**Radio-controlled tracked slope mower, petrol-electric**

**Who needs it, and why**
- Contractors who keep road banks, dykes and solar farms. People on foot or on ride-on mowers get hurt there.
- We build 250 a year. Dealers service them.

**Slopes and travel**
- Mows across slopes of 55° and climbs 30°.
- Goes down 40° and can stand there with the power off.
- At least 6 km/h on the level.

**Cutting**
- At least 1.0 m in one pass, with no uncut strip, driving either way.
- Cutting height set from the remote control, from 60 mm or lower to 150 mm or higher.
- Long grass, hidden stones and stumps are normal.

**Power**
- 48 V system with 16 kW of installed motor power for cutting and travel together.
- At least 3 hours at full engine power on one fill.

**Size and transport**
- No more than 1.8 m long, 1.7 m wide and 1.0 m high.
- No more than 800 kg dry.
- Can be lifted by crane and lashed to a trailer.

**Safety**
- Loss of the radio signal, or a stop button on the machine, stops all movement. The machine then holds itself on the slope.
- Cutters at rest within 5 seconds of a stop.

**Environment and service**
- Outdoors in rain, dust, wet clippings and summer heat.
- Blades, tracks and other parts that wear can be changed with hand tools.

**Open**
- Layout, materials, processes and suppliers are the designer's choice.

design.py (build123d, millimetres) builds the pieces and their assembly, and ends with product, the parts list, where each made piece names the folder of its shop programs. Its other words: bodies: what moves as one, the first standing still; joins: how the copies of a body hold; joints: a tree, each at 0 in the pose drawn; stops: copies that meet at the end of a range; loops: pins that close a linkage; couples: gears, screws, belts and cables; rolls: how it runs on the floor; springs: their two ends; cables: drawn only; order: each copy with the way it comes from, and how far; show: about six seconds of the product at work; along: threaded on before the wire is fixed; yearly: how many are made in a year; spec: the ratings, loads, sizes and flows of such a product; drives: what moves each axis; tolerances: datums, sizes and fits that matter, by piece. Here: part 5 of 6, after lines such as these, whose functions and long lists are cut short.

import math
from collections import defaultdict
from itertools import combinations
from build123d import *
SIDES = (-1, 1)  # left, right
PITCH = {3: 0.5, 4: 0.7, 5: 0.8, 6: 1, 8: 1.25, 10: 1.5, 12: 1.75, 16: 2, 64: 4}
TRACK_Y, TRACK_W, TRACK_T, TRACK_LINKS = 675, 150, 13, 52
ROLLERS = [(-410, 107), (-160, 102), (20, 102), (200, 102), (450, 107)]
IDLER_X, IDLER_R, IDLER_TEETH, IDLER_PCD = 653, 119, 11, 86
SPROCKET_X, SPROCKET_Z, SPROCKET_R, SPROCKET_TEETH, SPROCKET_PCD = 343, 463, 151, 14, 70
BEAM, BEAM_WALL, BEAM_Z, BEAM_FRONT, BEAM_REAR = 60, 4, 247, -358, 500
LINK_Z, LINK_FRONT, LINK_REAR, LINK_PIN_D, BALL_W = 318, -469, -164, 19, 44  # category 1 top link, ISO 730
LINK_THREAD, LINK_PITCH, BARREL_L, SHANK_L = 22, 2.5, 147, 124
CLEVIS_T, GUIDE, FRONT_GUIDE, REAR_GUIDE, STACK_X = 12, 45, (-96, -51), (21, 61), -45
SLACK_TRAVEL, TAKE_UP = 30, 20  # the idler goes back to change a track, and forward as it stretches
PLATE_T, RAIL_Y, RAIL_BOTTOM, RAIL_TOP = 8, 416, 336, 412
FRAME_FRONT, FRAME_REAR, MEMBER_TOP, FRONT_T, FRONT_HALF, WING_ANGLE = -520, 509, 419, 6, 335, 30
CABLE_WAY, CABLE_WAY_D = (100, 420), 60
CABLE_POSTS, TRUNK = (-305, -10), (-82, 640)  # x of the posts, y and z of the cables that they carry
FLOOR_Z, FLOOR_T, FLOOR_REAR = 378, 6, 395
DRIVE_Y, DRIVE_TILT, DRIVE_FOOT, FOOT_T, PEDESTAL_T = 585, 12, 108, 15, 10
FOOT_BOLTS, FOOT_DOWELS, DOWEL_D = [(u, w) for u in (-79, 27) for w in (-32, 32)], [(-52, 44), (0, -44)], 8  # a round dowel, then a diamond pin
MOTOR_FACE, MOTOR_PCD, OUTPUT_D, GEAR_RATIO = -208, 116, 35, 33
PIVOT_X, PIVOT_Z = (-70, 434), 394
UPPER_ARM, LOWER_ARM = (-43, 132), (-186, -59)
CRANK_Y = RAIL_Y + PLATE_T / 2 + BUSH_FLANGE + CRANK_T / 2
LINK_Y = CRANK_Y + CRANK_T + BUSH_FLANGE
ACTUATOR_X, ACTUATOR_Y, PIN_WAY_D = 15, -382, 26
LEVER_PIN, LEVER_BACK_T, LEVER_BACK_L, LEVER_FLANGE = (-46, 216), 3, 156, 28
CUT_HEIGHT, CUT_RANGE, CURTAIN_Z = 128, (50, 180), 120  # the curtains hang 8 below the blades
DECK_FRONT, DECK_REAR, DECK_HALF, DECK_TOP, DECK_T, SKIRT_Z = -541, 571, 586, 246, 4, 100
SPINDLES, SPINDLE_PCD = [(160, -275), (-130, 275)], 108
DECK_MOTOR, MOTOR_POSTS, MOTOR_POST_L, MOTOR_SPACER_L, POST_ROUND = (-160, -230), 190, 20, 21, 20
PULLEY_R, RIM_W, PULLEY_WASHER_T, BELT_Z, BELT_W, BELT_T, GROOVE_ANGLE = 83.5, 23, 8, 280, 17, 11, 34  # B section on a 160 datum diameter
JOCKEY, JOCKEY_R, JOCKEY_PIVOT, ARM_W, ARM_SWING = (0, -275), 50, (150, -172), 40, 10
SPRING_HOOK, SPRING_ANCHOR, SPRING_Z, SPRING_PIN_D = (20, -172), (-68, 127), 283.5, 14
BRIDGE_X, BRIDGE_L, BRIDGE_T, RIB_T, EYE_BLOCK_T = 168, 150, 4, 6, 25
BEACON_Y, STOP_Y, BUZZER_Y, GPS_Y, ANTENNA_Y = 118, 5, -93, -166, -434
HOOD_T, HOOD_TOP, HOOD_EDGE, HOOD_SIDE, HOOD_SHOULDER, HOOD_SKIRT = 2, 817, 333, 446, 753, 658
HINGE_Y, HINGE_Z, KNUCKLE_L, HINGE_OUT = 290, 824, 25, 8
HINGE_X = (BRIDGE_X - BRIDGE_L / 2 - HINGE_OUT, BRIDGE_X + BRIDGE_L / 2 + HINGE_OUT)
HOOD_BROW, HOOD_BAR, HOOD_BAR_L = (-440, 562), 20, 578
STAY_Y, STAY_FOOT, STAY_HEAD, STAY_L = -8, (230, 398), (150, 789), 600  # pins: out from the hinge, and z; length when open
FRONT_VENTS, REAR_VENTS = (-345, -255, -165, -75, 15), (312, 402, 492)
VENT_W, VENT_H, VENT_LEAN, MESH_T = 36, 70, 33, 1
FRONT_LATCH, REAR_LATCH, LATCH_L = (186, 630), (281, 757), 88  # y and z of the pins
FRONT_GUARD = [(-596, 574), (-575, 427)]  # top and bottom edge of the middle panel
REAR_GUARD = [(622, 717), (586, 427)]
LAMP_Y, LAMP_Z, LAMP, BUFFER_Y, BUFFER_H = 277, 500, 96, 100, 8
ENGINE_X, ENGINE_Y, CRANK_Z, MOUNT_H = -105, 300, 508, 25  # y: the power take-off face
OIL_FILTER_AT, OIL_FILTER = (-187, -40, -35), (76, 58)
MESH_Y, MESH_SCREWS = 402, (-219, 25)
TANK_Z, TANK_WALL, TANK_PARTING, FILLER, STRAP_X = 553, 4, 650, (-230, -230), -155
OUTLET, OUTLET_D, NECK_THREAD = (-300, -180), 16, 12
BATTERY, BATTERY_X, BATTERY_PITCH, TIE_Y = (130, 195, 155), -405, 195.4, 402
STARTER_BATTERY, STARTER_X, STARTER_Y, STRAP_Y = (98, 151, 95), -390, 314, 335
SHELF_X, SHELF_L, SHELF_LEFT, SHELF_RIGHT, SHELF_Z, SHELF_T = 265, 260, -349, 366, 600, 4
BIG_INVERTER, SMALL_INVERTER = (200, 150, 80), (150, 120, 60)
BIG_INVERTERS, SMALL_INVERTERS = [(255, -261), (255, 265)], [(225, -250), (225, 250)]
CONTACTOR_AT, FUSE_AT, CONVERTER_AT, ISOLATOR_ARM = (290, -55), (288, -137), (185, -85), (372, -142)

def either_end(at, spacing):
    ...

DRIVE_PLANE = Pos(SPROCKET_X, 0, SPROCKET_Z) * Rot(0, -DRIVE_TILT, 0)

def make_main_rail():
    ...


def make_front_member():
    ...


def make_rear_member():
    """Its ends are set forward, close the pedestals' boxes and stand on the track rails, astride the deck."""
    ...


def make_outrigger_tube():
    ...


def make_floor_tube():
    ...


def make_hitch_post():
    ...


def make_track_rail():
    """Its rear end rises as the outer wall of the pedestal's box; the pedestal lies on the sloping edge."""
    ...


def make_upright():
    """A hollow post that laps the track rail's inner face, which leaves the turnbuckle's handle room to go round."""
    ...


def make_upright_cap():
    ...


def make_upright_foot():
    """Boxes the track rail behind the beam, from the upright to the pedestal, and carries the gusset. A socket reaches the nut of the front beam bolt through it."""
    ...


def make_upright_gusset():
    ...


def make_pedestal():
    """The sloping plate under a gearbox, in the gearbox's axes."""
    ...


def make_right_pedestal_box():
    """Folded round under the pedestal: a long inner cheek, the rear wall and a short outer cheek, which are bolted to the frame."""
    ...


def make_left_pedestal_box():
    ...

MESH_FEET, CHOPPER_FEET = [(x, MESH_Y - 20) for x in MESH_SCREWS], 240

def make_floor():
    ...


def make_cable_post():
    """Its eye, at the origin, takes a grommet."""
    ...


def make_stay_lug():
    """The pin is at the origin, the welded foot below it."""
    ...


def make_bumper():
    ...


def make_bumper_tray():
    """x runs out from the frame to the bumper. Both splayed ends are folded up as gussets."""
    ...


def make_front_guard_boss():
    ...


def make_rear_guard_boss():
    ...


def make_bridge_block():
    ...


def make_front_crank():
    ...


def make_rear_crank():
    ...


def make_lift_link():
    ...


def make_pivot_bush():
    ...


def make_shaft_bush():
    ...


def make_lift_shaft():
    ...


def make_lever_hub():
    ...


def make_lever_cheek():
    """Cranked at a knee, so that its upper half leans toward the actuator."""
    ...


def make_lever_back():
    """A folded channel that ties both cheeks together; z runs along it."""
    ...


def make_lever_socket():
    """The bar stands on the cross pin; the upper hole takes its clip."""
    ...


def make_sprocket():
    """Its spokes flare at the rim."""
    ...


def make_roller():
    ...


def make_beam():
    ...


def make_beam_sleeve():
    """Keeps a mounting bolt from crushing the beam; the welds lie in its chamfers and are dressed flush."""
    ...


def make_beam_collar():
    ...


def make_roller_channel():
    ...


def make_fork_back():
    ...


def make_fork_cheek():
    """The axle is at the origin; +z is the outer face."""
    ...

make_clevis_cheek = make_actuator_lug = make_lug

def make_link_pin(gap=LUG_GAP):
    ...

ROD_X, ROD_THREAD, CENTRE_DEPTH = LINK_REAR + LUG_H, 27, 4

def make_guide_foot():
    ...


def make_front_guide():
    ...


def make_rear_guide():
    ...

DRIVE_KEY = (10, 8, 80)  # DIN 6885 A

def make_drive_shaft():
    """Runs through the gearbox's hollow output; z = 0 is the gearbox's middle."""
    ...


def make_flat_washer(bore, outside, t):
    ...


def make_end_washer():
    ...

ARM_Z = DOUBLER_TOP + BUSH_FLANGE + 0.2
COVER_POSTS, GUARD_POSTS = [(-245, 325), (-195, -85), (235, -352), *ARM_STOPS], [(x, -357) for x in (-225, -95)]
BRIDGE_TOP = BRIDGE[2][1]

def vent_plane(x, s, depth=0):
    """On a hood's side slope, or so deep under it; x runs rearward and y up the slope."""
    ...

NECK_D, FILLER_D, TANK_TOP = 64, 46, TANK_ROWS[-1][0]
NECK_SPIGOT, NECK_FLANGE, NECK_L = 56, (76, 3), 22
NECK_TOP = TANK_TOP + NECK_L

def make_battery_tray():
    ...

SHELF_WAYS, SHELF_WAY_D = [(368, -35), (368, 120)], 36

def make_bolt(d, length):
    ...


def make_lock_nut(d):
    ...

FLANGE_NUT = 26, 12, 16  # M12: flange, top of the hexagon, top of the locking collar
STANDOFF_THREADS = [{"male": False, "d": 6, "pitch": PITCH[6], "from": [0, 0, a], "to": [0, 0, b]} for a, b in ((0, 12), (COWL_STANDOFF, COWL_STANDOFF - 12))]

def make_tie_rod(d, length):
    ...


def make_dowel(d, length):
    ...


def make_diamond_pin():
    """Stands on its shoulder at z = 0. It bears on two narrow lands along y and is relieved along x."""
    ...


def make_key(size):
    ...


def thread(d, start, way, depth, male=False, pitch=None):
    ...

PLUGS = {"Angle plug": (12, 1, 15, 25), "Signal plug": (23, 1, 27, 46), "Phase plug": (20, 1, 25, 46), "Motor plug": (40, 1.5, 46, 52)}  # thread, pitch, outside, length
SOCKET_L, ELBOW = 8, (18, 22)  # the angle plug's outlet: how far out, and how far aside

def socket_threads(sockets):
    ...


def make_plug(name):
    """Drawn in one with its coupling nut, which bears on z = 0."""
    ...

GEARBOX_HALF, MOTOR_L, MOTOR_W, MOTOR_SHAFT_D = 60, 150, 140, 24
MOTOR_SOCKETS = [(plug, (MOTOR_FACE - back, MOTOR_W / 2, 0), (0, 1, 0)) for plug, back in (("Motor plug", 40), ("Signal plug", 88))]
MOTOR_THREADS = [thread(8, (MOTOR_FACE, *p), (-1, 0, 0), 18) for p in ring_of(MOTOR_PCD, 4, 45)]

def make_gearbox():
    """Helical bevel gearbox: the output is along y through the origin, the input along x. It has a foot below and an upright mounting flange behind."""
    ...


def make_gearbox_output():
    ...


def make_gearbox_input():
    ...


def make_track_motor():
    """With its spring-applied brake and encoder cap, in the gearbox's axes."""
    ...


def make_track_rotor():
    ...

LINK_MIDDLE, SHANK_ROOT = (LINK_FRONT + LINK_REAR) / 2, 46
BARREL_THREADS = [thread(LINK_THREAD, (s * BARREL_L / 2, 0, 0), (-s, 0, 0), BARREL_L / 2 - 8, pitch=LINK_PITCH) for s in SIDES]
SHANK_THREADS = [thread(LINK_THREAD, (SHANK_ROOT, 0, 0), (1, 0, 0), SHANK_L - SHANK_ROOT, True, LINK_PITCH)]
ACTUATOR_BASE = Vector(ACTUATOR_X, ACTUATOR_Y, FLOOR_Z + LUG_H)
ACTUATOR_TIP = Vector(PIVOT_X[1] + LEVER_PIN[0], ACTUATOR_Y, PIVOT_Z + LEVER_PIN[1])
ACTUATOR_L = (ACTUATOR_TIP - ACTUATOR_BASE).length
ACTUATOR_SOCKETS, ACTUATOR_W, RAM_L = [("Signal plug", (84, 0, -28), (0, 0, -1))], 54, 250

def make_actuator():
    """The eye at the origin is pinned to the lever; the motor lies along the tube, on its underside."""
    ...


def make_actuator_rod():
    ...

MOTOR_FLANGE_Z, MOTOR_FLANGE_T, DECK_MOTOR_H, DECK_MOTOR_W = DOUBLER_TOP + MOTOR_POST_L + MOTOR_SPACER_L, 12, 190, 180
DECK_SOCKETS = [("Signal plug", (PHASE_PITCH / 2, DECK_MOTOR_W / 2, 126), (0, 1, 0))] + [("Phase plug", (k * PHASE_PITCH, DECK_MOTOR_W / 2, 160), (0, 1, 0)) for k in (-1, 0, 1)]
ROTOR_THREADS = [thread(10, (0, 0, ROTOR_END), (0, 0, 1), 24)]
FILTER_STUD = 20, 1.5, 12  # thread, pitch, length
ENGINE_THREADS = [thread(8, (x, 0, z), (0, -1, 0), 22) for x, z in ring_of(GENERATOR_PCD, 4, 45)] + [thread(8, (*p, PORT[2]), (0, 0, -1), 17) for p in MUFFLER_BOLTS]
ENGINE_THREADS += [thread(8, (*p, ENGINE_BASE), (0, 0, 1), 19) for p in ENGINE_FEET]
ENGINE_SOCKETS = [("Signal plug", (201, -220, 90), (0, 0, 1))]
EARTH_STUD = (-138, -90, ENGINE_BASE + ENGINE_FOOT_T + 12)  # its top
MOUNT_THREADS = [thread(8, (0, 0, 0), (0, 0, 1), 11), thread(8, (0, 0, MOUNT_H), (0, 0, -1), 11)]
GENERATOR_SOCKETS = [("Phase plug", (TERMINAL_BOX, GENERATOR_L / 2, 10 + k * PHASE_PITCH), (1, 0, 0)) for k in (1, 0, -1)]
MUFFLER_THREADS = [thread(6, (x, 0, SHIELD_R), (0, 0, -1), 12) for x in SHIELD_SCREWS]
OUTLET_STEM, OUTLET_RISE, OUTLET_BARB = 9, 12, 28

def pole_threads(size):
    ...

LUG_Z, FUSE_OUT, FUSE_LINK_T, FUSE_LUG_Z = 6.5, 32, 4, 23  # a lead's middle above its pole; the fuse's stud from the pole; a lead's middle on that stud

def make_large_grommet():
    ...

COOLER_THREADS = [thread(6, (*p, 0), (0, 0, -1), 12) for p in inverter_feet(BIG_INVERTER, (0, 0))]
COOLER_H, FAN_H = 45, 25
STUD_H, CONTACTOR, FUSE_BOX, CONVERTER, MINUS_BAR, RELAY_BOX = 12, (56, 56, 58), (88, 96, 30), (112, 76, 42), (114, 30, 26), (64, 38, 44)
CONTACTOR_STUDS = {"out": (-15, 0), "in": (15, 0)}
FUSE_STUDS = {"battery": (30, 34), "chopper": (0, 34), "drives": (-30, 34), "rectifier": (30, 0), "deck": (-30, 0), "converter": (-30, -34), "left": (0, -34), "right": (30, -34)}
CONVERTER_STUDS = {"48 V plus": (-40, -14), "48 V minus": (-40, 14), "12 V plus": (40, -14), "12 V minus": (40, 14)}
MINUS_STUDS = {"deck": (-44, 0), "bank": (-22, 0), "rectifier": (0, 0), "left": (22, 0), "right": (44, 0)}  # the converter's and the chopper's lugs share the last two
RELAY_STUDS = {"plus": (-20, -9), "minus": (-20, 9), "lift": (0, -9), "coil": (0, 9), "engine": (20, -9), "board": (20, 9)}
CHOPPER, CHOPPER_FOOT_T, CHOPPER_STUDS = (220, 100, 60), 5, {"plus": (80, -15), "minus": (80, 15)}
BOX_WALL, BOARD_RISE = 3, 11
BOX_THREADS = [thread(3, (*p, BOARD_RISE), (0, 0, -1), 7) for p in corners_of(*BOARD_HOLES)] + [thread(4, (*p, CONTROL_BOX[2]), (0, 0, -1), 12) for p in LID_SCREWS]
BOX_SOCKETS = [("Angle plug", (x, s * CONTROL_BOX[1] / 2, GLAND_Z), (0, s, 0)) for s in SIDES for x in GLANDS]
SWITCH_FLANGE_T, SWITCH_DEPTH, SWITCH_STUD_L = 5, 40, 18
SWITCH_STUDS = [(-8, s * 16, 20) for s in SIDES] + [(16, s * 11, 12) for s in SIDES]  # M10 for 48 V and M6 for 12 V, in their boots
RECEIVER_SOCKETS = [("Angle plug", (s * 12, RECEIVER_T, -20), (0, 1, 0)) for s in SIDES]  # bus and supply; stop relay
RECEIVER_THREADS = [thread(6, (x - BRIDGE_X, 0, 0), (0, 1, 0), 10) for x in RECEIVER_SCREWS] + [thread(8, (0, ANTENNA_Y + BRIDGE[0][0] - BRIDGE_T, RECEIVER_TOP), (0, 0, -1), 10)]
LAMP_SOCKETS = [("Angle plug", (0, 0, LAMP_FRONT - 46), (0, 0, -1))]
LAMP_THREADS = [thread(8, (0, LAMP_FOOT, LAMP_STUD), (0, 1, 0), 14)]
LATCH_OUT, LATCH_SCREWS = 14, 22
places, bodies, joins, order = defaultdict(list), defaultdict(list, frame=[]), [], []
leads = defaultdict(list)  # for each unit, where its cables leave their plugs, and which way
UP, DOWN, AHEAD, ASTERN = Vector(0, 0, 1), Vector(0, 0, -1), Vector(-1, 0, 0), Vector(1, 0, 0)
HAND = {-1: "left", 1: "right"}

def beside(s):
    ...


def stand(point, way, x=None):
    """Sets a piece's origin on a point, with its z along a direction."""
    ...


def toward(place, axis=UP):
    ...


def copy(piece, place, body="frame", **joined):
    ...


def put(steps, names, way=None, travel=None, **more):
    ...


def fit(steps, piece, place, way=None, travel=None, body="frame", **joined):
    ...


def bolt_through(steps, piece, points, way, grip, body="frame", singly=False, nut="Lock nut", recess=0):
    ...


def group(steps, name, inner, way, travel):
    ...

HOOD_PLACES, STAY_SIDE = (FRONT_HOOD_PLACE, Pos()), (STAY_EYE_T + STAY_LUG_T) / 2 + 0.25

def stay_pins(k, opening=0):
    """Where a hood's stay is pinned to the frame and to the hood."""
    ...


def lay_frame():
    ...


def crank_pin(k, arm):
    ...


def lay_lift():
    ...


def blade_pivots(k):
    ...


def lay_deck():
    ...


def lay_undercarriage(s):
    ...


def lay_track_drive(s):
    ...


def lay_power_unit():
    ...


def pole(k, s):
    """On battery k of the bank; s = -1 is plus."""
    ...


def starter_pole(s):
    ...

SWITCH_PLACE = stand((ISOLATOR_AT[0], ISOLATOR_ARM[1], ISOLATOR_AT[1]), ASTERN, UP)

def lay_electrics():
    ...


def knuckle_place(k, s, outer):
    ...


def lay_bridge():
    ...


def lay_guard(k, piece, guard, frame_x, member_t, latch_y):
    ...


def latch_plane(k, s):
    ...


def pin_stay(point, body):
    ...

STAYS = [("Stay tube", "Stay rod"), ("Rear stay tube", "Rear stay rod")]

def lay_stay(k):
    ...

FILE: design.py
def lay_hood(k):
    piece, place, steps = ("Front hood", "Rear hood")[k], HOOD_PLACES[k], []
    body = piece.lower()
    hood = fit(steps, piece, place, body=body)
    fit(steps, ("Hood nose", "Hood tail")[k], place, Vector(SIDES[k]), 60, body, weld=hood)
    for s in SIDES[:k + 1]:
        put(steps, [copy("Vent mesh", place * vent_plane(x, s, HOOD_T + MESH_T / 2).location, body, weld=hood) for x in (FRONT_VENTS, REAR_VENTS)[k]], DOWN + beside(-s), 200)
    bar = fit(steps, "Hood bar", place * stand((HINGE_X[k] + SIDES[k] * (HOOD_BAR / 2 - 2), -HOOD_BAR_L / 2, HOOD_TOP - HOOD_T - HOOD_BAR / 2), beside(1), UP), DOWN, 200, body, weld=hood)
    fit(steps, f"{piece} rib", place * stand((HINGE_X[k], STAY_Y + STAY_SIDE, 0), UP, Vector(SIDES[k])), toward(place, DOWN), 230, body, weld=[hood, bar])
    for s in SIDES:
        fit(steps, "Hood knuckle", knuckle_place(k, s, False), UP, 20, body, weld=hood)
        face = latch_plane(k, s)
        put(steps, [copy("Latch bracket", face, body), copy("Latch", face * Pos(0, 0, LATCH_OUT), f"{body} {HAND[s]} latch")], toward(face), 30)
        bolt_through(steps, "Button screw M5x12", [(face * Pos(*p, 2)).position for p in either_end((0, 0), 2 * LATCH_SCREWS)], toward(face), HOOD_T + 2, body)
    group(order, body, steps, Vector(SIDES[k] * 0.3, 0, 1), 320)
    for s in SIDES:
        bolt_through(order, "Cap screw M6x60", [(HINGE_X[k], s * (HINGE_Y + KNUCKLE_L + 0.25), HINGE_Z)], beside(s), 2 * KNUCKLE_L + 0.75)
    pin_stay(stay_pins(k)[1], body)


def lay_out():
    lay_frame()
    lay_lift()
    for s in SIDES:
        lay_track_drive(s)
    for s in SIDES:
        lay_undercarriage(s)
    lay_stay(0)
    lay_power_unit()
    lay_electrics()
    lay_deck()
    lay_stay(1)
    lay_bridge()
    put(order, [copy("Track", Pos(0, s * TRACK_Y, 0)) for s in SIDES], in_place="wound")  # endless, levered over the wheels with the turnbuckle slack
    vessel = []
    tank = fit(vessel, "Fuel tank", Pos())
    fit(vessel, "Filler neck", Pos(*FILLER, TANK_TOP), UP, 20, weld=tank)
    group(order, "tank", vessel, UP, 300)
    fit(order, "Filler cap", Pos(*FILLER, NECK_TOP), UP, 20)
    grommet = fit(order, "Outlet grommet", Pos(*OUTLET, TANK_TOP), UP, 15, press=tank)
    fit(order, "Fuel outlet", Pos(*OUTLET, TANK_TOP), UP, 220, press=grommet)
    put(order, [copy("Tank strap", Pos(STRAP_X, 0, 0), tie=[tank, "Tank tray-1"])], in_place="tied")
    lay_guard(0, "Front guard", FRONT_GUARD, FRAME_FRONT, FRONT_T, FRONT_LATCH[0])
    lay_guard(1, "Rear guard", REAR_GUARD, FRAME_REAR, PLATE_T, REAR_LATCH[0])
    for k in (0, 1):
        lay_hood(k)


lay_out()


# ---------------------------------------------------------------- the product

RED, BLACK, ZINC = "#c8101e paint", "#26272a paint", "zinc steel"
STEEL, STRONG_STEEL = "mild steel S235", "structural steel S355"
MADE = {
    (STRONG_STEEL, RED): "Outrigger tube, Main rail, Front member, Rear member, Track rail, Upright, Upright foot, Upright gusset, Pedestal, Front crank, Rear crank, Bridge, Bridge rib",
    (STEEL, RED): "Floor, Floor tube, Bridge block, Hitch post, Actuator lug, Cable post, Stay lug, Front guard boss, Rear guard boss, Battery tray, Bumper tray, Bumper, Upright cap, Left pedestal box, Right pedestal box, Deck shell, Deck doubler, Deck liner, Deck end, Deck lug, Lug pad, Motor post, Cover post, "
                  "Spring pin, Jockey arm, Clamp strip, Scuff guard, Eye block, Stop guard, Hood bar, Front hood rib, Rear hood rib",
    ("steel DC01", RED): "Front hood, Hood nose, Rear hood, Hood tail, Vent mesh",
    ("steel DC01", BLACK): "Belt cover, Motor guard, Cooler cover, Cooler cover side",
    (STRONG_STEEL, BLACK): "Beam, Roller channel, Fork back, Fork cheek, Slider, Blade carrier",
    (STEEL, BLACK): "Beam sleeve, Beam collar, Guide foot, Front guide, Rear guide, Slider lug, Idler hub, Idler ring, Front guard, Rear guard, Engine guard, Lamp bracket, Engine bearer, Tank tray, Battery bar, Starter tray, Battery strap, Switch arm, Bridge knuckle, Hood knuckle",
    (STEEL, ZINC): "Lift link, Lever back, Lever socket, Clevis back, Clevis cheek, Spring rod, End washer, Pulley washer, Motor spacer, Roller cup, Bearing shield, Spindle housing, Spindle spacer, Pulley, Motor pulley",
    (STRONG_STEEL, ZINC): "Idler, Lever hub, Lever cheek",
    ("steel C45", ZINC): "Sprocket, Roller axle, Idler axle, Link pin, Top link pin, Lift shaft, Spindle",
    ("steel C45", "blackened steel"): "Blade bush",
    ("steel C45", RED): "Drive shaft",
    ("wear steel 450 HB", BLACK): "Lift blade, Offset blade",
    ("phosphor bronze", "bronze"): "Pivot bush, Shaft bush",
    ("acetal (POM)", "#2b2c2e plastic"): "Roller",
    ("rubber NR", "#303133 rubber"): "Curtain, Battery pad",
    ("stainless steel 304", "stainless steel"): "Heat shield",
    ("aluminium 5052-H32", "black anodised aluminium"): "Electrics shelf",
    ("HDPE", "#222224 plastic"): "Fuel tank, Filler neck",
    ("FR4", "green plastic"): "Control board",
}
STANDARDS = {"Bolt": "ISO4017", "Cap screw": "ISO4762", "Button screw": "ISO7380", "Sunk screw": "ISO10642", "Pan screw": "ISO7045", "Lock nut": "ISO7040", "Thin nut": "ISO4035", "Dowel": "ISO2338"}


def unit(name, material, finish, grams, threads=None):
    return {"bought": name, "material": material, "finish": finish, "grams": grams, **({"threads": threads} if threads else {})}


def stud(d, length, pitch=None):
    return [thread(d, (0, 0, 0), DOWN, length, True, pitch)]


GEARBOX = "helical bevel gearbox 33:1, 35 mm hollow output, oil filled for life"
TRACK_MOTOR = "PM motor 48 V, 3 kW from 2500 to 3700 rpm, with 20 N m spring-applied brake and encoder"
DECK_DRIVE = "PM motor 48 V 10 kW 2800 rpm with encoder and a 20 N m spring-applied brake for 24 kJ a stop"
ENGINE = "V-twin petrol engine 627 cc 17.2 kW 3600 rpm with injection and starter motor"
GENERATOR = "PM generator 48 V 13 kW"
ACTUATOR = "linear actuator 12 V 6 kN 10 mm/s, 160 mm stroke, self-locking screw, end switches, position sensor and CAN driver"
TURNBUCKLE = "turnbuckle top link, category 1, with right- and left-hand M22 lead screws"
LATCH = "rubber T-handle draw latch with bracket, 80 mm free, 88 mm hooked"
JOCKEY_PULLEY = "flat idler pulley 100 mm, flanged, with sealed ball bearing"
STAY = "gas spring 8/19, 600 mm extended, {} N, with eyes and a lock that snaps in at full length"
BEACON, WORK_LAMP, ENCLOSURE = "LED beacon 12 V 3 W amber", "LED work lamp 12 V 10 W", "die-cast enclosure IP66 170 x 130 x 59 with gasket and eight M12 sockets"
DARK = "#1e1e20 plastic"

pieces = {name: {"folder": name.lower().replace(" ", "_"), "material": material, "finish": finish} for (material, finish), names in MADE.items() for name in names.split(", ")}
pieces["Spring rod"]["threads"] = [thread(16, (0, 0, REAR_GUIDE[1] - ROD_X + ROD_THREAD), DOWN, ROD_THREAD - 3, True)]
pieces["Filler neck"]["threads"] = [thread(NECK_D, (0, 0, NECK_L), DOWN, NECK_THREAD + 1, True, PITCH[NECK_D])]
pieces |= {name: {"bought": f"{STANDARDS[kind]} {name.split()[-1]}", "finish": ZINC} for name in places if (kind := name.rpartition(" ")[0]) in STANDARDS}
pieces |= {
    "Washer M10": unit("plain washer ISO 7093 10.5 x 30 x 2.5", "steel", ZINC, 12),
    "Flange nut M12": unit("flange lock nut DIN 6926 M12, class 10", "steel", ZINC, 24, [thread(12, (0, 0, 0), UP, FLANGE_NUT[2])]),
    "Washer M16": {"bought": "ISO7089 M16", "finish": ZINC},
    "Tie rod": {"bought": "ROD M8x220", "finish": "blackened steel"},
    **{f"{kind} bearing {ring} ring": unit(f"ball bearing {size}, sealed", "bearing steel", "steel", grams)
       for kind, size, masses in (("Wheel", "6204-2RS", (30, 80)), ("Spindle", "6205-2RS C3", (40, 90))) for ring, grams in zip(("inner", "outer"), masses)},
    "Diamond pin": unit("diamond locating pin DIN 6321 C 8 x 10, hardened and ground", "steel", "steel", 4),
    "Drive key": unit("parallel key DIN 6885 A 10 x 8 x 80", "steel", "steel", 49),
    "Spindle key": unit("parallel key DIN 6885 A 8 x 7 x 22", "steel", "steel", 9),
    "Lifting eye": unit("eye bolt DIN 580 M16", "steel", "#e23a1e paint", 300, stud(16, 27)),
    "Lashing eye": unit("eye bolt DIN 580 M12", "steel", ZINC, 180, stud(12, 20.5)),
    "Track": unit("rubber track 150 x 67.6 x 52, 3517 long inside, a toothed belt with steel cords and inserts", "rubber", "#38383a rubber", 30000),
    "Gearbox": unit(GEARBOX, "cast iron", "#1466b4 paint", 18500),
    "Gearbox output": unit(GEARBOX, "steel", "steel", 1000),
    "Gearbox input": unit(GEARBOX, "steel", "steel", 1000),
    "Track motor": unit(TRACK_MOTOR, "aluminium", "aluminium", 9500, MOTOR_THREADS + socket_threads(MOTOR_SOCKETS)),
    "Track rotor": unit(TRACK_MOTOR, "steel", "steel", 3000),
    "Turnbuckle": unit(TURNBUCKLE, "steel", ZINC, 520, BARREL_THREADS),
    "Turnbuckle eye": unit(TURNBUCKLE, "steel", ZINC, 760, SHANK_THREADS),
    "Left-hand turnbuckle eye": unit(TURNBUCKLE, "steel", ZINC, 760, SHANK_THREADS),
    "Spring stack": unit("disc spring stack DIN 2093 50 x 25.4 x 2.5, 20 in series, free length 78", "spring steel", "blackened steel", 570),
    "Actuator": unit(ACTUATOR, "aluminium", BLACK, 4000, socket_threads(ACTUATOR_SOCKETS)),
    "Actuator rod": unit(ACTUATOR, "stainless steel", "stainless steel", 800),
    "Deck motor": unit(DECK_DRIVE, "aluminium", "aluminium", 18500, socket_threads(DECK_SOCKETS)),
    "Deck rotor": unit(DECK_DRIVE, "steel", "steel", 6000, ROTOR_THREADS),
    "Belt": unit("mower deck V-belt B 78.5, 17 x 11, 2040 mm datum length, aramid cord", "rubber", "black rubber", 420),
    "Jockey spring": unit("extension spring 4.5 x 28 with full loops, EN 10270-1 DH, free length 258, 6.7 N/mm, initial tension 130 N", "spring steel", ZINC, 460),
    "Jockey hub": unit(JOCKEY_PULLEY, "steel", ZINC, 80),
    "Jockey wheel": unit(JOCKEY_PULLEY, "steel", ZINC, 480),
    "Engine": unit(ENGINE, "aluminium", "#56575b paint", 31000, ENGINE_THREADS + socket_threads(ENGINE_SOCKETS) + [thread(FILTER_STUD[0], OIL_FILTER_AT, DOWN, FILTER_STUD[2], True, FILTER_STUD[1])]),
    "Oil filter": unit("spin-on oil filter 76 x 58, M20 x 1.5", "steel", "#e3a81c paint", 220, [thread(FILTER_STUD[0], (0, 0, 0), DOWN, FILTER_STUD[2] + 2, pitch=FILTER_STUD[1])]),
    "Standoff": unit("hexagon standoff M6 x 40, tapped at both ends", "steel", ZINC, 21, STANDOFF_THREADS),
    "Crankshaft": unit(ENGINE, "steel", "steel", 7000),
    "Generator": unit(GENERATOR, "aluminium", BLACK, 13000, socket_threads(GENERATOR_SOCKETS)),
    "Generator rotor": unit(GENERATOR, "steel", "steel", 5000),
    "Engine mount": unit("captive rubber mount 40 x 25 with interlocking steel ends, tapped M8", "rubber", "black rubber", 110, MOUNT_THREADS),
    "Muffler": unit("muffler with header pipes and bracket for the V-twin", "steel", "#4a4b4f paint", 4500, MUFFLER_THREADS),
    "Filler cap": unit("screw fuel cap M64 x 4 with NBR gasket and roll-over vent", "PA6", DARK, 70, [thread(NECK_D, (0, 0, 0), DOWN, NECK_THREAD, pitch=PITCH[NECK_D])]),
    "Outlet grommet": unit("fuel tank grommet for a 16 mm hole in a 4 mm wall", "rubber NBR", "black rubber", 3),
    "Fuel outlet": unit("fuel tank elbow for 6 mm hose, with weighted pick-up", "brass", "brass", 45),
    "Tank strap": unit("webbing strap 25 mm with cam buckle", "fabric", "black fabric", 40),
    "Battery": unit("AGM lead battery 12 V 35 Ah", "ABS", DARK, 11000, pole_threads(BATTERY)),
    "Starter battery": unit("AGM lead battery 12 V 12 Ah", "ABS", DARK, 3900, pole_threads(STARTER_BATTERY)),
    "Battery foam": unit("self-adhesive EPDM foam tape 30 x 4.5", "foam", "black foam", 35),
    "Bank fuse": unit("battery terminal fuse 58 V 300 A on a holder with insulated stud", "PA6", DARK, 75),
    "Control fuse": unit("battery terminal fuse 58 V 40 A on a holder with insulated stud", "PA6", DARK, 75),
    "Fuse boot": unit("insulating boot for a terminal fuse holder", "rubber EPDM", "red rubber", 18),
    "Pole boot": unit("insulating boot for a battery pole", "rubber EPDM", "black rubber", 9),
    **{plug: unit(name, shell, DARK, grams, [thread(PLUGS[plug][0], (0, 0, 0), UP, SOCKET_L + 1, pitch=PLUGS[plug][1])]) for plug, name, shell, grams in (
        ("Angle plug", "keyed M12 angle plug, 4 poles, 12 A, IP67", "PA6", 15),
        ("Signal plug", "keyed M23 hybrid plug in a metal shell, 12 poles, 20 A, IP67", "zinc", 60),
        ("Phase plug", "keyed single-pole plug in a metal shell, for 70 mm2, 300 A, IP67", "aluminium", 90),
        ("Motor plug", "keyed M40 plug in a metal shell, 3 poles for 16 mm2, 75 A and 150 A for a minute, IP67", "zinc", 220))},
    "Track inverter": unit("motor inverter 48 V 150 A with CAN, brake output and safe torque off", "aluminium", DARK, 1300),
    "Deck inverter": unit("motor inverter 48 V 400 A with CAN, brake output and safe torque off", "aluminium", DARK, 2800),
    "Generator inverter": unit("active rectifier 48 V 350 A with CAN", "aluminium", DARK, 2800),
    "Contactor": unit("contactor 48 V 400 A, 600 A for a minute, with precharge, 12 V 0.7 A coil", "PA6", DARK, 500),
    "Fuse box": unit("fuse box 58 V with fuses of 300, 300, 100, 100, 100 and 15 A", "PA6", DARK, 450),
    "Minus bar": unit("covered busbar 400 A with five studs", "PA6", DARK, 350),
    "Relay box": unit("fuse and relay box 12 V with fuses of 20, 15 and 10 A and a 30 A relay", "PA6", DARK, 160),
    "Brake chopper": unit("brake chopper 48 V, on at 57 V, with its 0.7 ohm resistor for 140 kJ a descent and a thermostat", "aluminium", "aluminium", 2800),
    "Inverter cooler": unit("finned heat sink 200 x 150, 0.1 K/W, with sealed fan 48 V 6 W", "aluminium", "aluminium", 1900, COOLER_THREADS),
    "Large grommet": unit("grommet for a 60 mm hole in 8 mm plate", "rubber EPDM", "black rubber", 16),
    "Small grommet": unit("grommet for a 36 mm hole in 4 mm plate", "rubber EPDM", "black rubber", 7),
    **{name: unit(STAY.format(newtons), "steel", finish, grams) for stay, newtons in zip(STAYS, (240, 80)) for name, finish, grams in zip(stay, (BLACK, "steel"), (250, 130))},
    "Converter": unit("isolated DC/DC converter 48 V to 13.8 V 25 A", "aluminium", "aluminium", 700),
    "Control box": unit(ENCLOSURE, "aluminium", "grey paint", 600, BOX_THREADS + socket_threads(BOX_SOCKETS)),
    "Control lid": unit(ENCLOSURE, "aluminium", "grey paint", 220),
    "Main switch": unit("two-pole battery isolator switch 48 V 400 A with flange and terminal boots", "PA6", "#d42a1a plastic", 420),
    "Stop button": unit("emergency stop button 22 mm, two break contacts", "PA6", "#e2341c plastic", 70, stud(22, 16, 1.5)),
    "Lock ring": unit("lock nut M22 x 1.5 for panel switches", "PA6", DARK, 4, [thread(22, (0, 0, 0), UP, 6, pitch=1.5)]),
    "Beacon base": unit(BEACON, "ABS", DARK, 110, stud(12, 16)),
    "Beacon lens": unit(BEACON, "PC", "#f57c14 plastic", 40),
    "Buzzer": unit("buzzer 12 V 0.5 W", "ABS", DARK, 40, stud(12, 16)),
    "GPS antenna": unit("satellite and mobile telematics puck 12 V 1 W with CAN", "ASA", "#38393c plastic", 90, stud(12, 16)),
    "Receiver": unit("radio receiver 2.4 GHz 12 V 2 W with CAN and stop relay", "ABS", DARK, 220, RECEIVER_THREADS + socket_threads(RECEIVER_SOCKETS)),
    "Antenna": unit("whip antenna 2.4 GHz", "brass", DARK, 25, stud(8, 8)),
    "Lamp": unit(WORK_LAMP, "aluminium", BLACK, 380, LAMP_THREADS + socket_threads(LAMP_SOCKETS)),
    "Lamp lens": unit(WORK_LAMP, "PC", "#dfe2e8 plastic", 40),
    "Latch bracket": unit(LATCH, "steel", ZINC, 30),
    "Latch": unit(LATCH, "rubber EPDM", "black rubber", 30),
    "Latch keeper": unit("keeper for rubber draw latch", "steel", ZINC, 35),
    "Buffer": unit("rubber buffer 20 x 8 with M6 stud", "rubber", "black rubber", 9, stud(6, 12)),
}

Y, Z = [0, 1, 0], [0, 0, 1]
joints, couples, loops, stops, drives, springs = [], [], [], [], [], []


def hinge(name, at, axis, on="frame", moves=None, **more):
    joints.append({"name": name, "type": "hinge", "on": on, "moves": moves or name, "at": list(at), "axis": list(axis), **more})


def slide(name, at, axis, on, moves, travel, **more):
    joints.append({"name": name, "type": "slide", "on": on, "moves": moves, "at": list(at), "axis": list(axis), "range": travel, **more})


def lift_angle(height):
    """How far the cranks turn from the drawn pose to cut at that height."""
    arm = math.hypot(*LOWER_ARM)
    return math.degrees(math.asin((LOWER_ARM[1] + height - CUT_HEIGHT) / arm) - math.asin(LOWER_ARM[1] / arm))


def stroke(height):
    tip = Pos(PIVOT_X[1], ACTUATOR_Y, PIVOT_Z) * Rot(0, lift_angle(height), 0) * Pos(LEVER_PIN[0], 0, LEVER_PIN[1])
    return round((tip.position - ACTUATOR_BASE).length - ACTUATOR_L, 1)

for n, s in enumerate(SIDES, 1):
    side, y, track = HAND[s], s * TRACK_Y, f"Track-{n}"
    sprocket, rod_body, carrier = f"{side} sprocket", f"{side} spring rod", f"{side} idler carrier"
    hinge(sprocket, (SPROCKET_X, s * DRIVE_Y, SPROCKET_Z), Y)
    hinge(f"{side} rotor", (Pos(0, s * DRIVE_Y, 0) * DRIVE_PLANE * Pos(MOTOR_FACE, 0, 0)).position, toward(DRIVE_PLANE, ASTERN))
    couples.append({"follows": f"{side} rotor", "drive": sprocket, "ratio": GEAR_RATIO, "between": [f"Gearbox input-{n}", f"Gearbox output-{n}"], "unit": True})
    # The slope limits are 55 degrees sideways, 30 nose up and 40 nose down. With a full tank, climbing on grass takes 323 N m a side, and 11.5 N m x 33 x 0.94 gives 357; standing takes 355, and the brake holds 660.
    drives.append({"joint": sprocket, "by": [f"Track motor-{n}", f"Track rotor-{n}"], "rated": 357, "peak": 528, "speed": 673, "brake": True})  # the inverter's current limit sets the peak
    recoil = FRONT_GUIDE[0] - ROD_X - CLEVIS_T
    slide(f"{side} recoil", (FRONT_GUIDE[0], y, LINK_Z), ASTERN, "frame", rod_body, [0, recoil])
    stops.append({"joint": f"{side} recoil", "at": recoil, "between": [f"Clevis back-{n}", f"Front guide-{n}"]})
    # The discs are set to 5.6 kN. In reverse, rated torque loads them with 4.5; the drive's peak, 6.7, draws the idler back by nearly 3 mm
    springs.append({"copy": f"Spring stack-{n}", "from": [rod_body, [STACK_X, y, LINK_Z]], "to": ["frame", [REAR_GUIDE[0], y, LINK_Z]]})
    slide(f"{side} slack", (BEAM_FRONT, y, BEAM_Z), ASTERN, rod_body, carrier, [-TAKE_UP, SLACK_TRAVEL])
    barrel, lead = f"{side} turnbuckle", -2 * LINK_PITCH / 360
    joints.append({"name": barrel, "type": "screw", "on": rod_body, "moves": barrel, "at": [LINK_MIDDLE, y, LINK_Z], "axis": list(ASTERN), "pitch": -LINK_PITCH, "range": [round(SLACK_TRAVEL / lead), round(-TAKE_UP / lead)]})
    couples.append({"follows": f"{side} slack", "drive": barrel, "ratio": lead, "between": [f"Turnbuckle eye-{n}", f"Turnbuckle-{n}"], "unit": True})
    hinge(f"{side} rear idler", (IDLER_X, y, BEAM_Z), Y)
    hinge(f"{side} front idler", (-IDLER_X, y, BEAM_Z), Y, carrier)
    wheels = {f"{side} rear idler": f"Idler-{2 * n - 1}", f"{side} front idler": f"Idler-{2 * n}"}
    for k, (x, z) in enumerate(ROLLERS, 1):
        hinge(f"{side} roller {k}", (x, y, z), Y)
        wheels[f"{side} roller {k}"] = f"Roller-{len(ROLLERS) * (n - 1) + k}"
    couples += [{"follows": joint, "drive": sprocket, "between": [wheel, f"Sprocket-{n}"], "belt": track} for joint, wheel in wheels.items()]

hinge("lift shaft", (PIVOT_X[1], 0, PIVOT_Z), Y)
hinge("actuator rod", ACTUATOR_BASE, Y)
slide("lift", ACTUATOR_BASE, (ACTUATOR_TIP - ACTUATOR_BASE).normalized(), "actuator rod", "actuator", [stroke(h) for h in CUT_RANGE])
loops.append({"between": ["actuator", "lift shaft"], "at": list(ACTUATOR_TIP), "axis": Y})
drives.append({"joint": "lift", "by": ["Actuator-1", "Actuator rod-1"], "rated": 6000, "peak": 6000, "speed": 10, "brake": True})
hinge("deck", crank_pin(1, LOWER_ARM) + beside(LINK_Y), Y, "lift shaft")
for s in SIDES:
    crank, link = f"{HAND[s]} crank", f"{HAND[s]} link"
    hinge(crank, (PIVOT_X[0], s * CRANK_Y, PIVOT_Z), Y)
    hinge(link, crank_pin(1, UPPER_ARM) + beside(s * LINK_Y), Y, "lift shaft")
    loops += [{"between": [body, crank], "at": list(crank_pin(0, arm) + beside(s * LINK_Y)), "axis": Y} for body, arm in ((link, UPPER_ARM), ("deck", LOWER_ARM))]

hinge("deck rotor", (*DECK_MOTOR, MOTOR_FLANGE_Z), Z, "deck")
drives.append({"joint": "deck rotor", "by": ["Deck motor-1", "Deck rotor-1"], "rated": 34, "peak": 60, "speed": 16800, "brake": True})  # through the belt, the brake stops the cutters' 0.3 kg m2 in under 5 s
hinge("jockey arm", (*JOCKEY_PIVOT, ARM_Z), Z, "deck", range=[0, ARM_SWING])  # it also follows a stretching belt as far the other way; the belt is drawn rigid
stops += [{"joint": "jockey arm", "at": 0, "between": ["Jockey wheel-1", "Belt-1"]}, {"joint": "jockey arm", "at": ARM_SWING, "between": ["Jockey arm-1", f"Cover post-{len(COVER_POSTS)}"]}]
springs.append({"copy": "Jockey spring-1", "from": ["deck", [*SPRING_ANCHOR, SPRING_Z]], "to": ["jockey arm", [*SPRING_HOOK, SPRING_Z]]})
hinge("jockey", (*JOCKEY, BELT_Z), Z, "jockey arm")
couples.append({"follows": "jockey", "drive": "deck rotor", "between": ["Jockey wheel-1", "Motor pulley-1"], "belt": "Belt-1", "crossed": True})  # it runs on the belt's back
for k, s in enumerate(SIDES):
    spindle = f"{HAND[s]} spindle"
    hinge(spindle, (*SPINDLES[k], DECK_TOP), Z, "deck")
    couples.append({"follows": spindle, "drive": "deck rotor", "between": [f"Pulley-{k + 1}", "Motor pulley-1"], "belt": "Belt-1"})
    for n, p in enumerate(blade_pivots(k), 1):
        hinge(f"{HAND[s]} blade {n}", p + UP * CUT_HEIGHT, Z, spindle, holds_by="load")  # rotation holds it out
hinge("crankshaft", (ENGINE_X, ENGINE_Y, CRANK_Z), Y)
drives.append({"joint": "crankshaft", "by": ["Engine-1", "Crankshaft-1"], "rated": 45, "peak": 47, "speed": 21600})

LATCH_OPEN = 60


def full_opening(k):
    """The angle at which a hood's stay reaches its full length."""
    return min((n / 20 for n in range(1400, 2000)), key=lambda angle: abs(math.dist(*map(tuple, stay_pins(k, angle))) - STAY_L))


for k, hood in enumerate(("front hood", "rear hood")):
    (foot, head), stay, opening = stay_pins(k), [f"{name}-1" for name in STAYS[k]], full_opening(k)
    latches = {f"{hood} {HAND[s]} latch": latch_plane(k, s) for s in SIDES}
    unlatched = dict.fromkeys(latches, LATCH_OPEN)
    hinge(hood, (HINGE_X[k], 0, HINGE_Z), beside(-SIDES[k]), range=[0, opening], after=unlatched, holds_by=stay)
    stops.append({"joint": hood, "at": opening, "between": stay})
    hinge(f"{hood} stay rod", foot, Y)
    slide(f"{hood} stay", foot, (head - foot).normalized(), f"{hood} stay rod", f"{hood} stay tube", [0, round(STAY_L - (head - foot).length, 1)], after=unlatched, holds_by=stay)
    loops.append({"between": [f"{hood} stay tube", hood], "at": list(head), "axis": Y})
    for name, face in latches.items():
        hinge(name, (face * Pos(0, 0, LATCH_OUT)).position, toward(face, AHEAD), hood, range=[0, 185], holds_by="hand")


def cable(d, colour, *points, ends_on="frame", moving=0):
    """A lead through the points; an Axis among them gives its direction too. Its last `moving` points ride on the body ends_on."""
    path = [p.position if isinstance(p, Axis) else Vector(p) for p in points]
    runs = [(b - a).normalized() for a, b in zip(path, path[1:])]
    ways = [p.direction if isinstance(p, Axis) else a + b for p, a, b in zip(points, runs[:1] + runs, runs + runs[-1:])]
    return {"d": d, "finish": f"{colour} rubber", "through": [[ends_on if k >= len(path) - moving else "frame", list(p), list(way.normalized())] for k, (p, way) in enumerate(zip(path, ways))]}


def above(point, rise):
    return Vector(point) + UP * rise


def inverter_stud(at, k):
    """k: -2 is B+, -1 is B-, 0 to 2 are the phases."""
    size, z = (BIG_INVERTER, SHELF_Z) if at in BIG_INVERTERS else (SMALL_INVERTER, FLOOR_Z)
    return Vector(at[0] + size[0] / 2 - 40, at[1] + k * size[1] / 6, z + size[2])


def inverter_socket(at):
    size, z = (BIG_INVERTER, SHELF_Z) if at in BIG_INVERTERS else (SMALL_INVERTER, FLOOR_Z)
    return Vector(at[0] + 41 - size[0] / 2, at[1], z + size[2] - 2)


def studs_of(name, studs, height):
    return {key: (places[name][0] * Pos(*p, height + STUD_H)).position for key, p in studs.items()}


def out_of(unit, k=0):
    """Where a cable leaves a unit's plug k."""
    return leads[unit][k]


def into(unit, k=0):
    return leads[unit][k].reverse()


def arch_between(d, colour, a, b, top):
    a, b = Vector(a), Vector(b)
    return cable(d, colour, a, *[(*tuple(a + (b - a) * share)[:2], top) for share in (0.3, 0.7)], b)


def trunk(y, z):
    """Through the eyes of both cable posts, so far off their middle."""
    return [(x + w, TRUNK[0] + y, TRUNK[1] + z) for x in CABLE_POSTS for w in (-20, 20)]


def shelf_way(k, x, y):
    """Down through one of the shelf's grommets, so far off its middle."""
    return [(SHELF_WAYS[k][0] + x, SHELF_WAYS[k][1] + y, SHELF_Z + w) for w in (15, -12)]


fuse, converter = studs_of("Fuse box", FUSE_STUDS, FUSE_BOX[2]), studs_of("Converter", CONVERTER_STUDS, CONVERTER[2])
minus, relay = studs_of("Minus bar", MINUS_STUDS, MINUS_BAR[2]), studs_of("Relay box", RELAY_STUDS, RELAY_BOX[2])
contactor, chopper = studs_of("Contactor", CONTACTOR_STUDS, CONTACTOR[2]), studs_of("Brake chopper", CHOPPER_STUDS, CHOPPER[2])
coil = Vector(CONTACTOR_AT[0], CONTACTOR_AT[1] + CONTACTOR[1] / 2, SHELF_Z + 45)
switch_out, switch_in, control_out, control_in = ((SWITCH_PLACE * Pos(x, y, -SWITCH_DEPTH - SWITCH_STUD_L)).position for x, y, _ in SWITCH_STUDS)
bank_plus, control_plus = (p + Vector(0, -FUSE_OUT, FUSE_LUG_Z) for p in (pole(0, -1), starter_pole(-1)))
bank_minus, starter_minus, starter_plus = above(pole(3, 1), LUG_Z), above(starter_pole(1), LUG_Z), above(starter_pole(-1), FUSE_LINK_T + LUG_Z)
earth = Vector(ENGINE_X, ENGINE_Y, CRANK_Z) + Vector(EARTH_STUD)
deck_inverter, generator_inverter = BIG_INVERTERS
HARNESS = (262, 250, 735)  # where the spiral wrap begins
HARNESS_RISES = [(80, -440, 625), (82, -410, 680), (112, -385, 712)], [(80, 422, 606), (92, 384, 620), (136, 376, 672)]  # the right one turns in below the muffler and rises under the bridge
SUPPLY, FRONT_LAMPS, REAR_LAMPS, COIL, BUZZER, BUS, BEACON_LEAD, STOP_LOOP = range(len(BOX_SOCKETS))

# Supply rails and what hangs on them:
# 48 V, 35 Ah bank of four batteries, insulated from the frame. Plus runs from a 300 A fuse on the pole through the main switch to the contactor; minus is gathered on the minus bar.
#   On the contactor's battery side: the generator's active rectifier (270 A, fused 300 A, 50 mm2) and the isolated converter (8 A, fused 15 A).
#   On its drive side: the deck inverter (210 A, 370 A for seconds, fused 300 A, 50 mm2), each track inverter (70 A, 105 A for seconds, fused 100 A, 16 mm2)
#   and the brake chopper (80 A, fused 100 A, 16 mm2), which takes what the motors give back downhill or when stopping.
# Phases: three single cores of 70 mm2 from the generator (250 A), three of 50 mm2 to the deck motor (190 A), and a cable of 3 x 16 mm2 to each track motor (63 A, 93 A for seconds).
#   A thin cable beside each motor's carries encoder, thermistor and the brake, which the inverter's brake output releases. The inverters feed their own logic and their coolers' fans from the 48 V.
# 12 V, 12 Ah starter battery: the starter straight from its pole; through a 40 A fuse, the 25 A converter that charges it and, behind the main switch's second pole, the relay box.
#   That feeds the engine's ignition, injection and pump (6 A, fused 15 A), the lift actuator (10 A, fused 20 A, through the relay) and the control board (5 A, fused 10 A).
#   Its minus joins the converter's, the engine block and, by a strap, the frame.
# Control board (fused 7.5 A): low-side outputs for the four lamps (3.3 A), beacon, buzzer and the stop loop's coils (0.9 A); 12 V, fused 2 A, to receiver and telematics; CAN to these, engine, actuator and inverters.
# The stop button and the receiver's stop relay lie in series with the contactor's coil, the lift relay's coil and the inverters' torque-off inputs.
#   Either one parts all three motors from bank and generator and the actuator from the 12 V, and the three brakes close. The button's second contact stops the engine.
# Leads of two or more cores are drawn as one line to one terminal
cables = [
    # the 48 V rail
    *[cable(13, "red", above(pole(k, 1), LUG_Z), above(pole(k + 1, -1), LUG_Z)) for k in range(3)],
    cable(13, "red", bank_plus, bank_plus + beside(55), (-455, -280, 578), (-448, -190, 595), (-405, -108, 620), *trunk(-10, -10), (120, -115, 685), (240, -150, 712), (360, -172, 680), (430, -168, 642), switch_in),
    cable(13, "black", bank_minus, bank_minus + AHEAD * 16, (-505, 335, 565), (-500, 250, 580), (-485, 100, 590), (-440, -25, 610), *trunk(8, -10), (110, -100, 705), (230, -175, 735), (335, -255, 720), (370, -292, 680), minus["bank"]),
    cable(13, "red", switch_out, (435, -130, 642), (365, -80, 680), contactor["in"]),
    *[cable(5, "red", contactor[a], contactor[a] + Vector(x, -18, 6), above(fuse[b], 20) + beside(4), fuse[b]) for a, b, x in (("in", "battery", 5), ("out", "drives", -6))],  # flexible busbars of 20 x 5
    cable(13, "red", fuse["deck"], (256, -158, 680), (265, -225, 712), (295, -298, 705), inverter_stud(deck_inverter, -2)),
    cable(13, "red", fuse["rectifier"], (328, -115, 690), (335, -20, 725), (325, 150, 715), inverter_stud(generator_inverter, -2)),
    cable(13, "black", inverter_stud(deck_inverter, -1), (350, -308, 675), minus["deck"]),
    cable(13, "black", inverter_stud(generator_inverter, -1), (330, 195, 715), (338, 0, 748), (365, -225, 705), minus["rectifier"]),
    *[cable(9, colour, start, start + Vector(0, 18, 38), (355 + shift, way[1] - 45, 690), *shelf_way(n, shift, -5), (342 + shift, way[1] + s * 30, 558), (312 + shift, at[1] * 0.65, 500), above(inverter_stud(at, k), 28) - beside(s * 18), inverter_stud(at, k))
      for n, (s, at, way) in enumerate(zip(SIDES, SMALL_INVERTERS, SHELF_WAYS)) for colour, start, k, shift in (("red", fuse[HAND[s]], -2, -5), ("black", minus[HAND[s]], -1, 5))],
    *[cable(9, colour, start, start + Vector(0, 18, 50), (355 + shift, 40, 712), (364 + shift, 112, 670), *shelf_way(1, shift, 5), (345 + shift, 100, 510), end)
      for colour, start, end, shift in (("red", fuse["chopper"], chopper["plus"], -5), ("black", minus["left"], chopper["minus"], 5))],
    arch_between(6, "red", fuse["converter"], converter["48 V plus"], 672),
    cable(6, "black", minus["right"], (365, -215, 685), (290, -192, 695), (195, -150, 685), converter["48 V minus"]),
    # the motors
    *[cable(22, "black", out_of(f"{HAND[s]} motor"), (CABLE_WAY[0] + 5, s * 400, CABLE_WAY[1] - 4), (114, s * 340, 436), (140, s * 305, 456), (200, s * 280, 464), above(inverter_stud(at, 1), 8)) for s, at in zip(SIDES, SMALL_INVERTERS)],
    *[cable(7, "black", out_of(f"{HAND[s]} motor", 1), (78, s * 440, 418), (CABLE_WAY[0] - 15, s * 408, CABLE_WAY[1] + 3), (88, s * 358, 422), (112, s * 305, 460), (165, s * 262, 465), inverter_socket(at)) for s, at in zip(SIDES, SMALL_INVERTERS)],
    *[cable(5, "black", *[(Pos(0, s * DRIVE_Y, 0) * DRIVE_PLANE * Pos(MOTOR_FACE - MOTOR_L - x, s * y, z)).position for x, y, z in ((0, 18, 62), (25, 20, 66), (52, 22, 58), (58, 25, 38), (38, 28, 24))]) for s in SIDES],  # from end shield to brake
    *[cable(13, "black", inverter_stud(deck_inverter, k), (285, -255 + 25 * k, 715), (210, -190 + 20 * k, 750), (100, -85 + 16 * k, 752), (-10, -38, 730 - 16 * k), (-130 + 14 * k, -36, 700 - 16 * k), (-215 + 26 * k, -40, 610),
            Axis((-190 + 30 * k, -50, 500), DOWN), into("deck motor", k + 1), ends_on="deck", moving=2) for k in range(3)],
    cable(7, "black", inverter_socket(deck_inverter), (185, -235, 715), (100, -100, 735), (-10, -38, 684), (-95, -36, 645), (-150, -36, 580), Axis((-145, -48, 465), DOWN), into("deck motor"), ends_on="deck", moving=2),
    # the generator's phases lean back over the shelf, away from the exhaust
    *[cable(15, "black", out_of("generator", k), (98, 348 - 5 * k, 566 - 29 * k), (133 - 2 * k, 335 - 21 * k, 624), (200, 330 - 20 * k, 705), (265, 320 - 24 * k, 701), inverter_stud(generator_inverter, 2 - k)) for k in range(3)],
    *[cable(4, "black", inverter_socket(at), (178, at[1] + 8, 695), (145, at[1] + 15, 680), (125, at[1] + 15, 600), (150, at[1] + 5, 545), (at[0] - 60, at[1], SHELF_Z - SHELF_T - COOLER_H - FAN_H / 2)) for at in BIG_INVERTERS],
    # the 12 V rail
    cable(7, "red", control_plus, control_plus - beside(25), (-412, 70, 688), (-385, -55, 665), *trunk(-12, 8), (110, -65, 690), (175, -50, 685), converter["12 V plus"]),
    cable(7, "black", starter_minus, starter_minus + AHEAD * 16, (-460, 305, 682), (-455, 150, 680), (-395, -45, 672), *trunk(0, 13), (100, -55, 675), (150, -46, 675), converter["12 V minus"]),
    cable(8, "red", Axis(starter_plus, AHEAD), Axis(starter_plus + AHEAD * 14, AHEAD), (-458, 190, 675), (-440, 60, 652), (-385, -50, 642), *trunk(0, 1), (75, -72, 630), (112, -15, 580), (100, 55, 510), (66, 95, CRANK_Z - 15), (58, 120, CRANK_Z - 15)),
    cable(8, "black", starter_minus, starter_minus + AHEAD * 16, (-466, 345, 655), (-462, 290, 655), (-440, 228, 630), (-360, 215, 590), (-318, 200, 520), (-296, 200, 468), (-268, 205, 452), earth),
    cable(6, "black", earth, (-262, 208, 440), (-274, 210, 415), (-280, 250, 396), (-274, 340, 396), (MESH_SCREWS[0] - 25, MESH_Y - 22, FLOOR_Z + 18), (*MESH_FEET[0], FLOOR_Z + 10)),
    cable(7, "red", converter["12 V plus"], (220, -55, 690), (290, -85, 705), (400, -145, 685), (445, -160, 663), control_in),
    cable(7, "red", control_out, (440, -132, 665), (380, -62, 675), (360, -10, 680), relay["plus"]),  # this and the lift's lead pass ahead of the rear stay, which leans over the shelf as the hood opens
    cable(7, "black", converter["12 V minus"], (195, -32, 690), (270, -12, 700), (345, 15, 685), relay["minus"]),
    cable(7, "black", relay["board"], (345, 58, 680), (260, 35, 690), (198, 12, 672), into("control box", SUPPLY)),
    cable(7, "black", relay["engine"], (365, 70, 690), (250, 80, 705), (125, 80, 690), into("engine")),
    cable(7, "black", relay["lift"], (374, 30, 686), (356, -10, 692), (372, -70, 702), (385, -160, 728), (355, -300, 735), (312, -372, 722), into("actuator"), ends_on="actuator", moving=1),
    *[cable(4, "black", *[places["Control box"][0].position + Vector(x, y - s * w, z) for w in (20, BOX_WALL)]) for _, (x, y, z), (_, s, _) in BOX_SOCKETS],  # from the board's terminals to the sockets
    # the stop loop's coils; the torque-off inputs have a pair in the bus lead
    cable(5, "black", out_of("control box", COIL), (289, -5, 660), (290, -18, 652), coil),
    cable(5, "black", coil, (296, -14, 652), (325, 10, 672), (355, 36, 675), relay["coil"]),
    cable(5, "black", coil, (284, -14, 652), (255, -15, 678), (232, -70, 690), (205, -220, 700), inverter_socket(deck_inverter)),
    # the CAN bus, from the board through the rectifier to engine and inverters, and on to the actuator
    cable(6, "black", out_of("control box", BUS), (206, 185, 685), (200, 235, 700), inverter_socket(generator_inverter)),
    arch_between(6, "black", inverter_socket(generator_inverter), inverter_socket(deck_inverter), 750),
    *[cable(6, "black", inverter_socket(big), (180, s * 258, 698), (145, s * 250, 690), (122, s * 250, 610), (140, s * 250, 510), (175, s * 250, 465), inverter_socket(small)) for s, big, small in zip(SIDES, BIG_INVERTERS, SMALL_INVERTERS)],
    cable(6, "black", inverter_socket(generator_inverter), (180, 235, 705), (125, 140, 705), (100, 90, 680), into("engine")),
    cable(5, "grey", HARNESS, (200, 190, 745), (125, 110, 712), (100, 84, 680), into("engine")),
    cable(5, "black", inverter_socket(deck_inverter), (200, -285, 708), (225, -335, 722), (270, -372, 712), into("actuator"), ends_on="actuator", moving=1),
    # the spiral-wrapped harnesses round the bridge's feet: receiver and telematics on the left; buzzer, beacon and stop button on the right
    *[cable(5, "grey", out_of("control box", k), (out_of("control box", k).position.X, 182, 690), (HARNESS[0], 222, HARNESS[2] - 6), HARNESS) for k in (BUZZER, BEACON_LEAD, STOP_LOOP)],
    cable(6, "grey", inverter_socket(deck_inverter), (205, -245, 710), (235, -230, 732), (HARNESS[0], -HARNESS[1], HARNESS[2])),
    *[cable(15, "black", (HARNESS[0], s * HARNESS[1], HARNESS[2]), (275, s * 390, 700), (270, s * 428, 635), (225, s * 440, 597), (115, s * 445, 597), *rise, (BRIDGE_X, s * 370, 740)) for s, rise in zip(SIDES, HARNESS_RISES)],
    cable(5, "grey", (BRIDGE_X, STOP_Y, BRIDGE_TOP - 42), (BRIDGE_X + 4, STOP_Y - 8, 772), (BRIDGE_X + 14, -40, 762), (BRIDGE_X + 14, -320, 765), (BRIDGE_X + 12, -390, 755), into("receiver", 1)),
    cable(6, "grey", (BRIDGE_X, -370, 740), (125, -368, 735), (95, -385, 720), (105, -404, 710), into("receiver", 0)),
    *[cable(5, "grey", (BRIDGE_X, math.copysign(370, s), 740), (BRIDGE_X, math.copysign(320, s), 772), (BRIDGE_X, y + math.copysign(45, s), 772), (BRIDGE_X, y, z - 12), (BRIDGE_X, y, z))
      for s, y, z in ((-1, GPS_Y, BRIDGE_TOP - 16), (1, BEACON_Y, BRIDGE_TOP - 16), (1, STOP_Y, BRIDGE_TOP - 39), (1, BUZZER_Y, BRIDGE_TOP - 16))],
    # one lead to each end's right lamp, looped on to the left one
    cable(6, "black", out_of("control box", FRONT_LAMPS), (195, -2, 685), (120, -35, 700), *trunk(12, 8)[::-1], (-400, -40, 625), (-505, 60, 575), (-522, 200, 515), into("Front guard", 1)),
    cable(6, "black", out_of("control box", REAR_LAMPS), (285, 15, 685), (380, 50, 715), (480, 100, 600), (535, 195, 520), into("Rear guard", 1)),
    *[cable(6, "black", out_of(guard, 1), (x, 200, LAMP_Z), (x, -200, LAMP_Z), into(guard, 0)) for guard, x in (("Front guard", -528), ("Rear guard", 542))],
    cable(11, "black", Axis((OUTLET[0], OUTLET[1] + OUTLET_BARB, TANK_TOP + OUTLET_RISE), beside(1)), (-280, -70, 755), (-225, -10, 700), (-200, 35, 680)),  # fuel hose
]


def copies(name, piece):
    return [place * piece for place in places[name]]


if __name__ == "__main__":
    assembly = Compound(children=[
        *copies("Floor", make_floor()),  # Floor
        *copies("Outrigger tube", make_outrigger_tube()),  # Outrigger tube
        *copies("Floor tube", make_floor_tube()),  # Floor tube
        *copies("Main rail", make_main_rail()),  # Main rail
        *copies("Front member", make_front_member()),  # Front member
        *copies("Rear member", make_rear_member()),  # Rear member
        *copies("Upright", make_upright()),  # Upright
        *copies("Upright cap", make_upright_cap()),  # Upright cap
        *copies("Upright foot", make_upright_foot()),  # Upright foot
        *copies("Upright gusset", make_upright_gusset()),  # Upright gusset
        *copies("Track rail", make_track_rail()),  # Track rail
        *copies("Pedestal", make_pedestal()),  # Pedestal
        *copies("Left pedestal box", make_left_pedestal_box()),  # Left pedestal box
        *copies("Right pedestal box", make_right_pedestal_box()),  # Right pedestal box
        *copies("Bolt M12x35", make_bolt(12, 35)),  # Bolt M12x35
        *copies("Bolt M12x40", make_bolt(12, 40)),  # Bolt M12x40
        *copies("Lock nut M12", make_lock_nut(12)),  # Lock nut M12
        *copies("Bridge block", make_bridge_block()),  # Bridge block
        *copies("Hitch post", make_hitch_post()),  # Hitch post
        *copies("Actuator lug", make_actuator_lug()),  # Actuator lug
        *copies("Front guard boss", make_front_guard_boss()),  # Front guard boss
        *copies("Rear guard boss", make_rear_guard_boss()),  # Rear guard boss
        *copies("Cable post", make_cable_post()),  # Cable post
        *copies("Stay lug", make_stay_lug()),  # Stay lug
        *copies("Battery tray", make_battery_tray()),  # Battery tray
        *copies("Bumper tray", make_bumper_tray()),  # Bumper tray
        *copies("Bumper", make_bumper()),  # Bumper
        *copies("Large grommet", make_large_grommet()),  # Large grommet
        *copies("Tie rod", make_tie_rod(8, 220)),  # Tie rod
        *copies("Lock nut M8", make_lock_nut(8)),  # Lock nut M8
        *copies("Lever hub", make_lever_hub()),  # Lever hub
        *copies("Lever cheek", make_lever_cheek()),  # Lever cheek
        *copies("Lever back", make_lever_back()),  # Lever back
        *copies("Lever socket", make_lever_socket()),  # Lever socket
        *copies("Dowel 8x22", make_dowel(8, 22)),  # Dowel 8x22
        *copies("Shaft bush", make_shaft_bush()),  # Shaft bush
        *copies("Lift shaft", make_lift_shaft()),  # Lift shaft
        *copies("Bolt M16x80", make_bolt(16, 80)),  # Bolt M16x80
        *copies("Lock nut M16", make_lock_nut(16)),  # Lock nut M16
        *copies("Rear crank", make_rear_crank()),  # Rear crank
        *copies("End washer", make_end_washer()),  # End washer
        *copies("Bolt M12x30", make_bolt(12, 30)),  # Bolt M12x30
        *copies("Pivot bush", make_pivot_bush()),  # Pivot bush
        *copies("Front crank", make_front_crank()),  # Front crank
        *copies("Washer M10", make_flat_washer(10.5, 30, 2.5)),  # Washer M10

        *copies("Bolt M10x40", make_bolt(10, 40)),  # Bolt M10x40
        *copies("Lock nut M10", make_lock_nut(10)),  # Lock nut M10
        *copies("Lift link", make_lift_link()),  # Lift link
        *copies("Bolt M10x30", make_bolt(10, 30)),  # Bolt M10x30
        *copies("Actuator", make_actuator()),  # Actuator
        *copies("Actuator rod", make_actuator_rod()),  # Actuator rod
        *copies("Link pin", make_link_pin()),  # Link pin
        *copies("Bolt M10x20", make_bolt(10, 20)),  # Bolt M10x20
        *copies("Signal plug", make_plug("Signal plug")),  # Signal plug
        *copies("Gearbox", make_gearbox()),  # Gearbox
        *copies("Gearbox output", make_gearbox_output()),  # Gearbox output
        *copies("Gearbox input", make_gearbox_input()),  # Gearbox input
        *copies("Track motor", make_track_motor()),  # Track motor
        *copies("Track rotor", make_track_rotor()),  # Track rotor
        *copies("Bolt M8x25", make_bolt(8, 25)),  # Bolt M8x25
        *copies("Dowel 8x20", make_dowel(DOWEL_D, 20)),  # Dowel 8x20
        *copies("Diamond pin", make_diamond_pin()),  # Diamond pin
        *copies("Motor plug", make_plug("Motor plug")),  # Motor plug
        *copies("Drive shaft", make_drive_shaft()),  # Drive shaft
        *copies("Drive key", make_key(DRIVE_KEY)),  # Drive key
        *copies("Sprocket", make_sprocket()),  # Sprocket
        *copies("Bolt M10x25", make_bolt(10, 25)),  # Bolt M10x25
        *copies("Beam", make_beam()),  # Beam
        *copies("Beam sleeve", make_beam_sleeve()),  # Beam sleeve
        *copies("Roller channel", make_roller_channel()),  # Roller channel
        *copies("Beam collar", make_beam_collar()),  # Beam collar
        *copies("Fork back", make_fork_back()),  # Fork back
        *copies("Fork cheek", make_fork_cheek()),  # Fork cheek
        *copies("Guide foot", make_guide_foot()),  # Guide foot
        *copies("Front guide", make_front_guide()),  # Front guide
        *copies("Rear guide", make_rear_guide()),  # Rear guide
        *copies("Roller", make_roller()),  # Roller
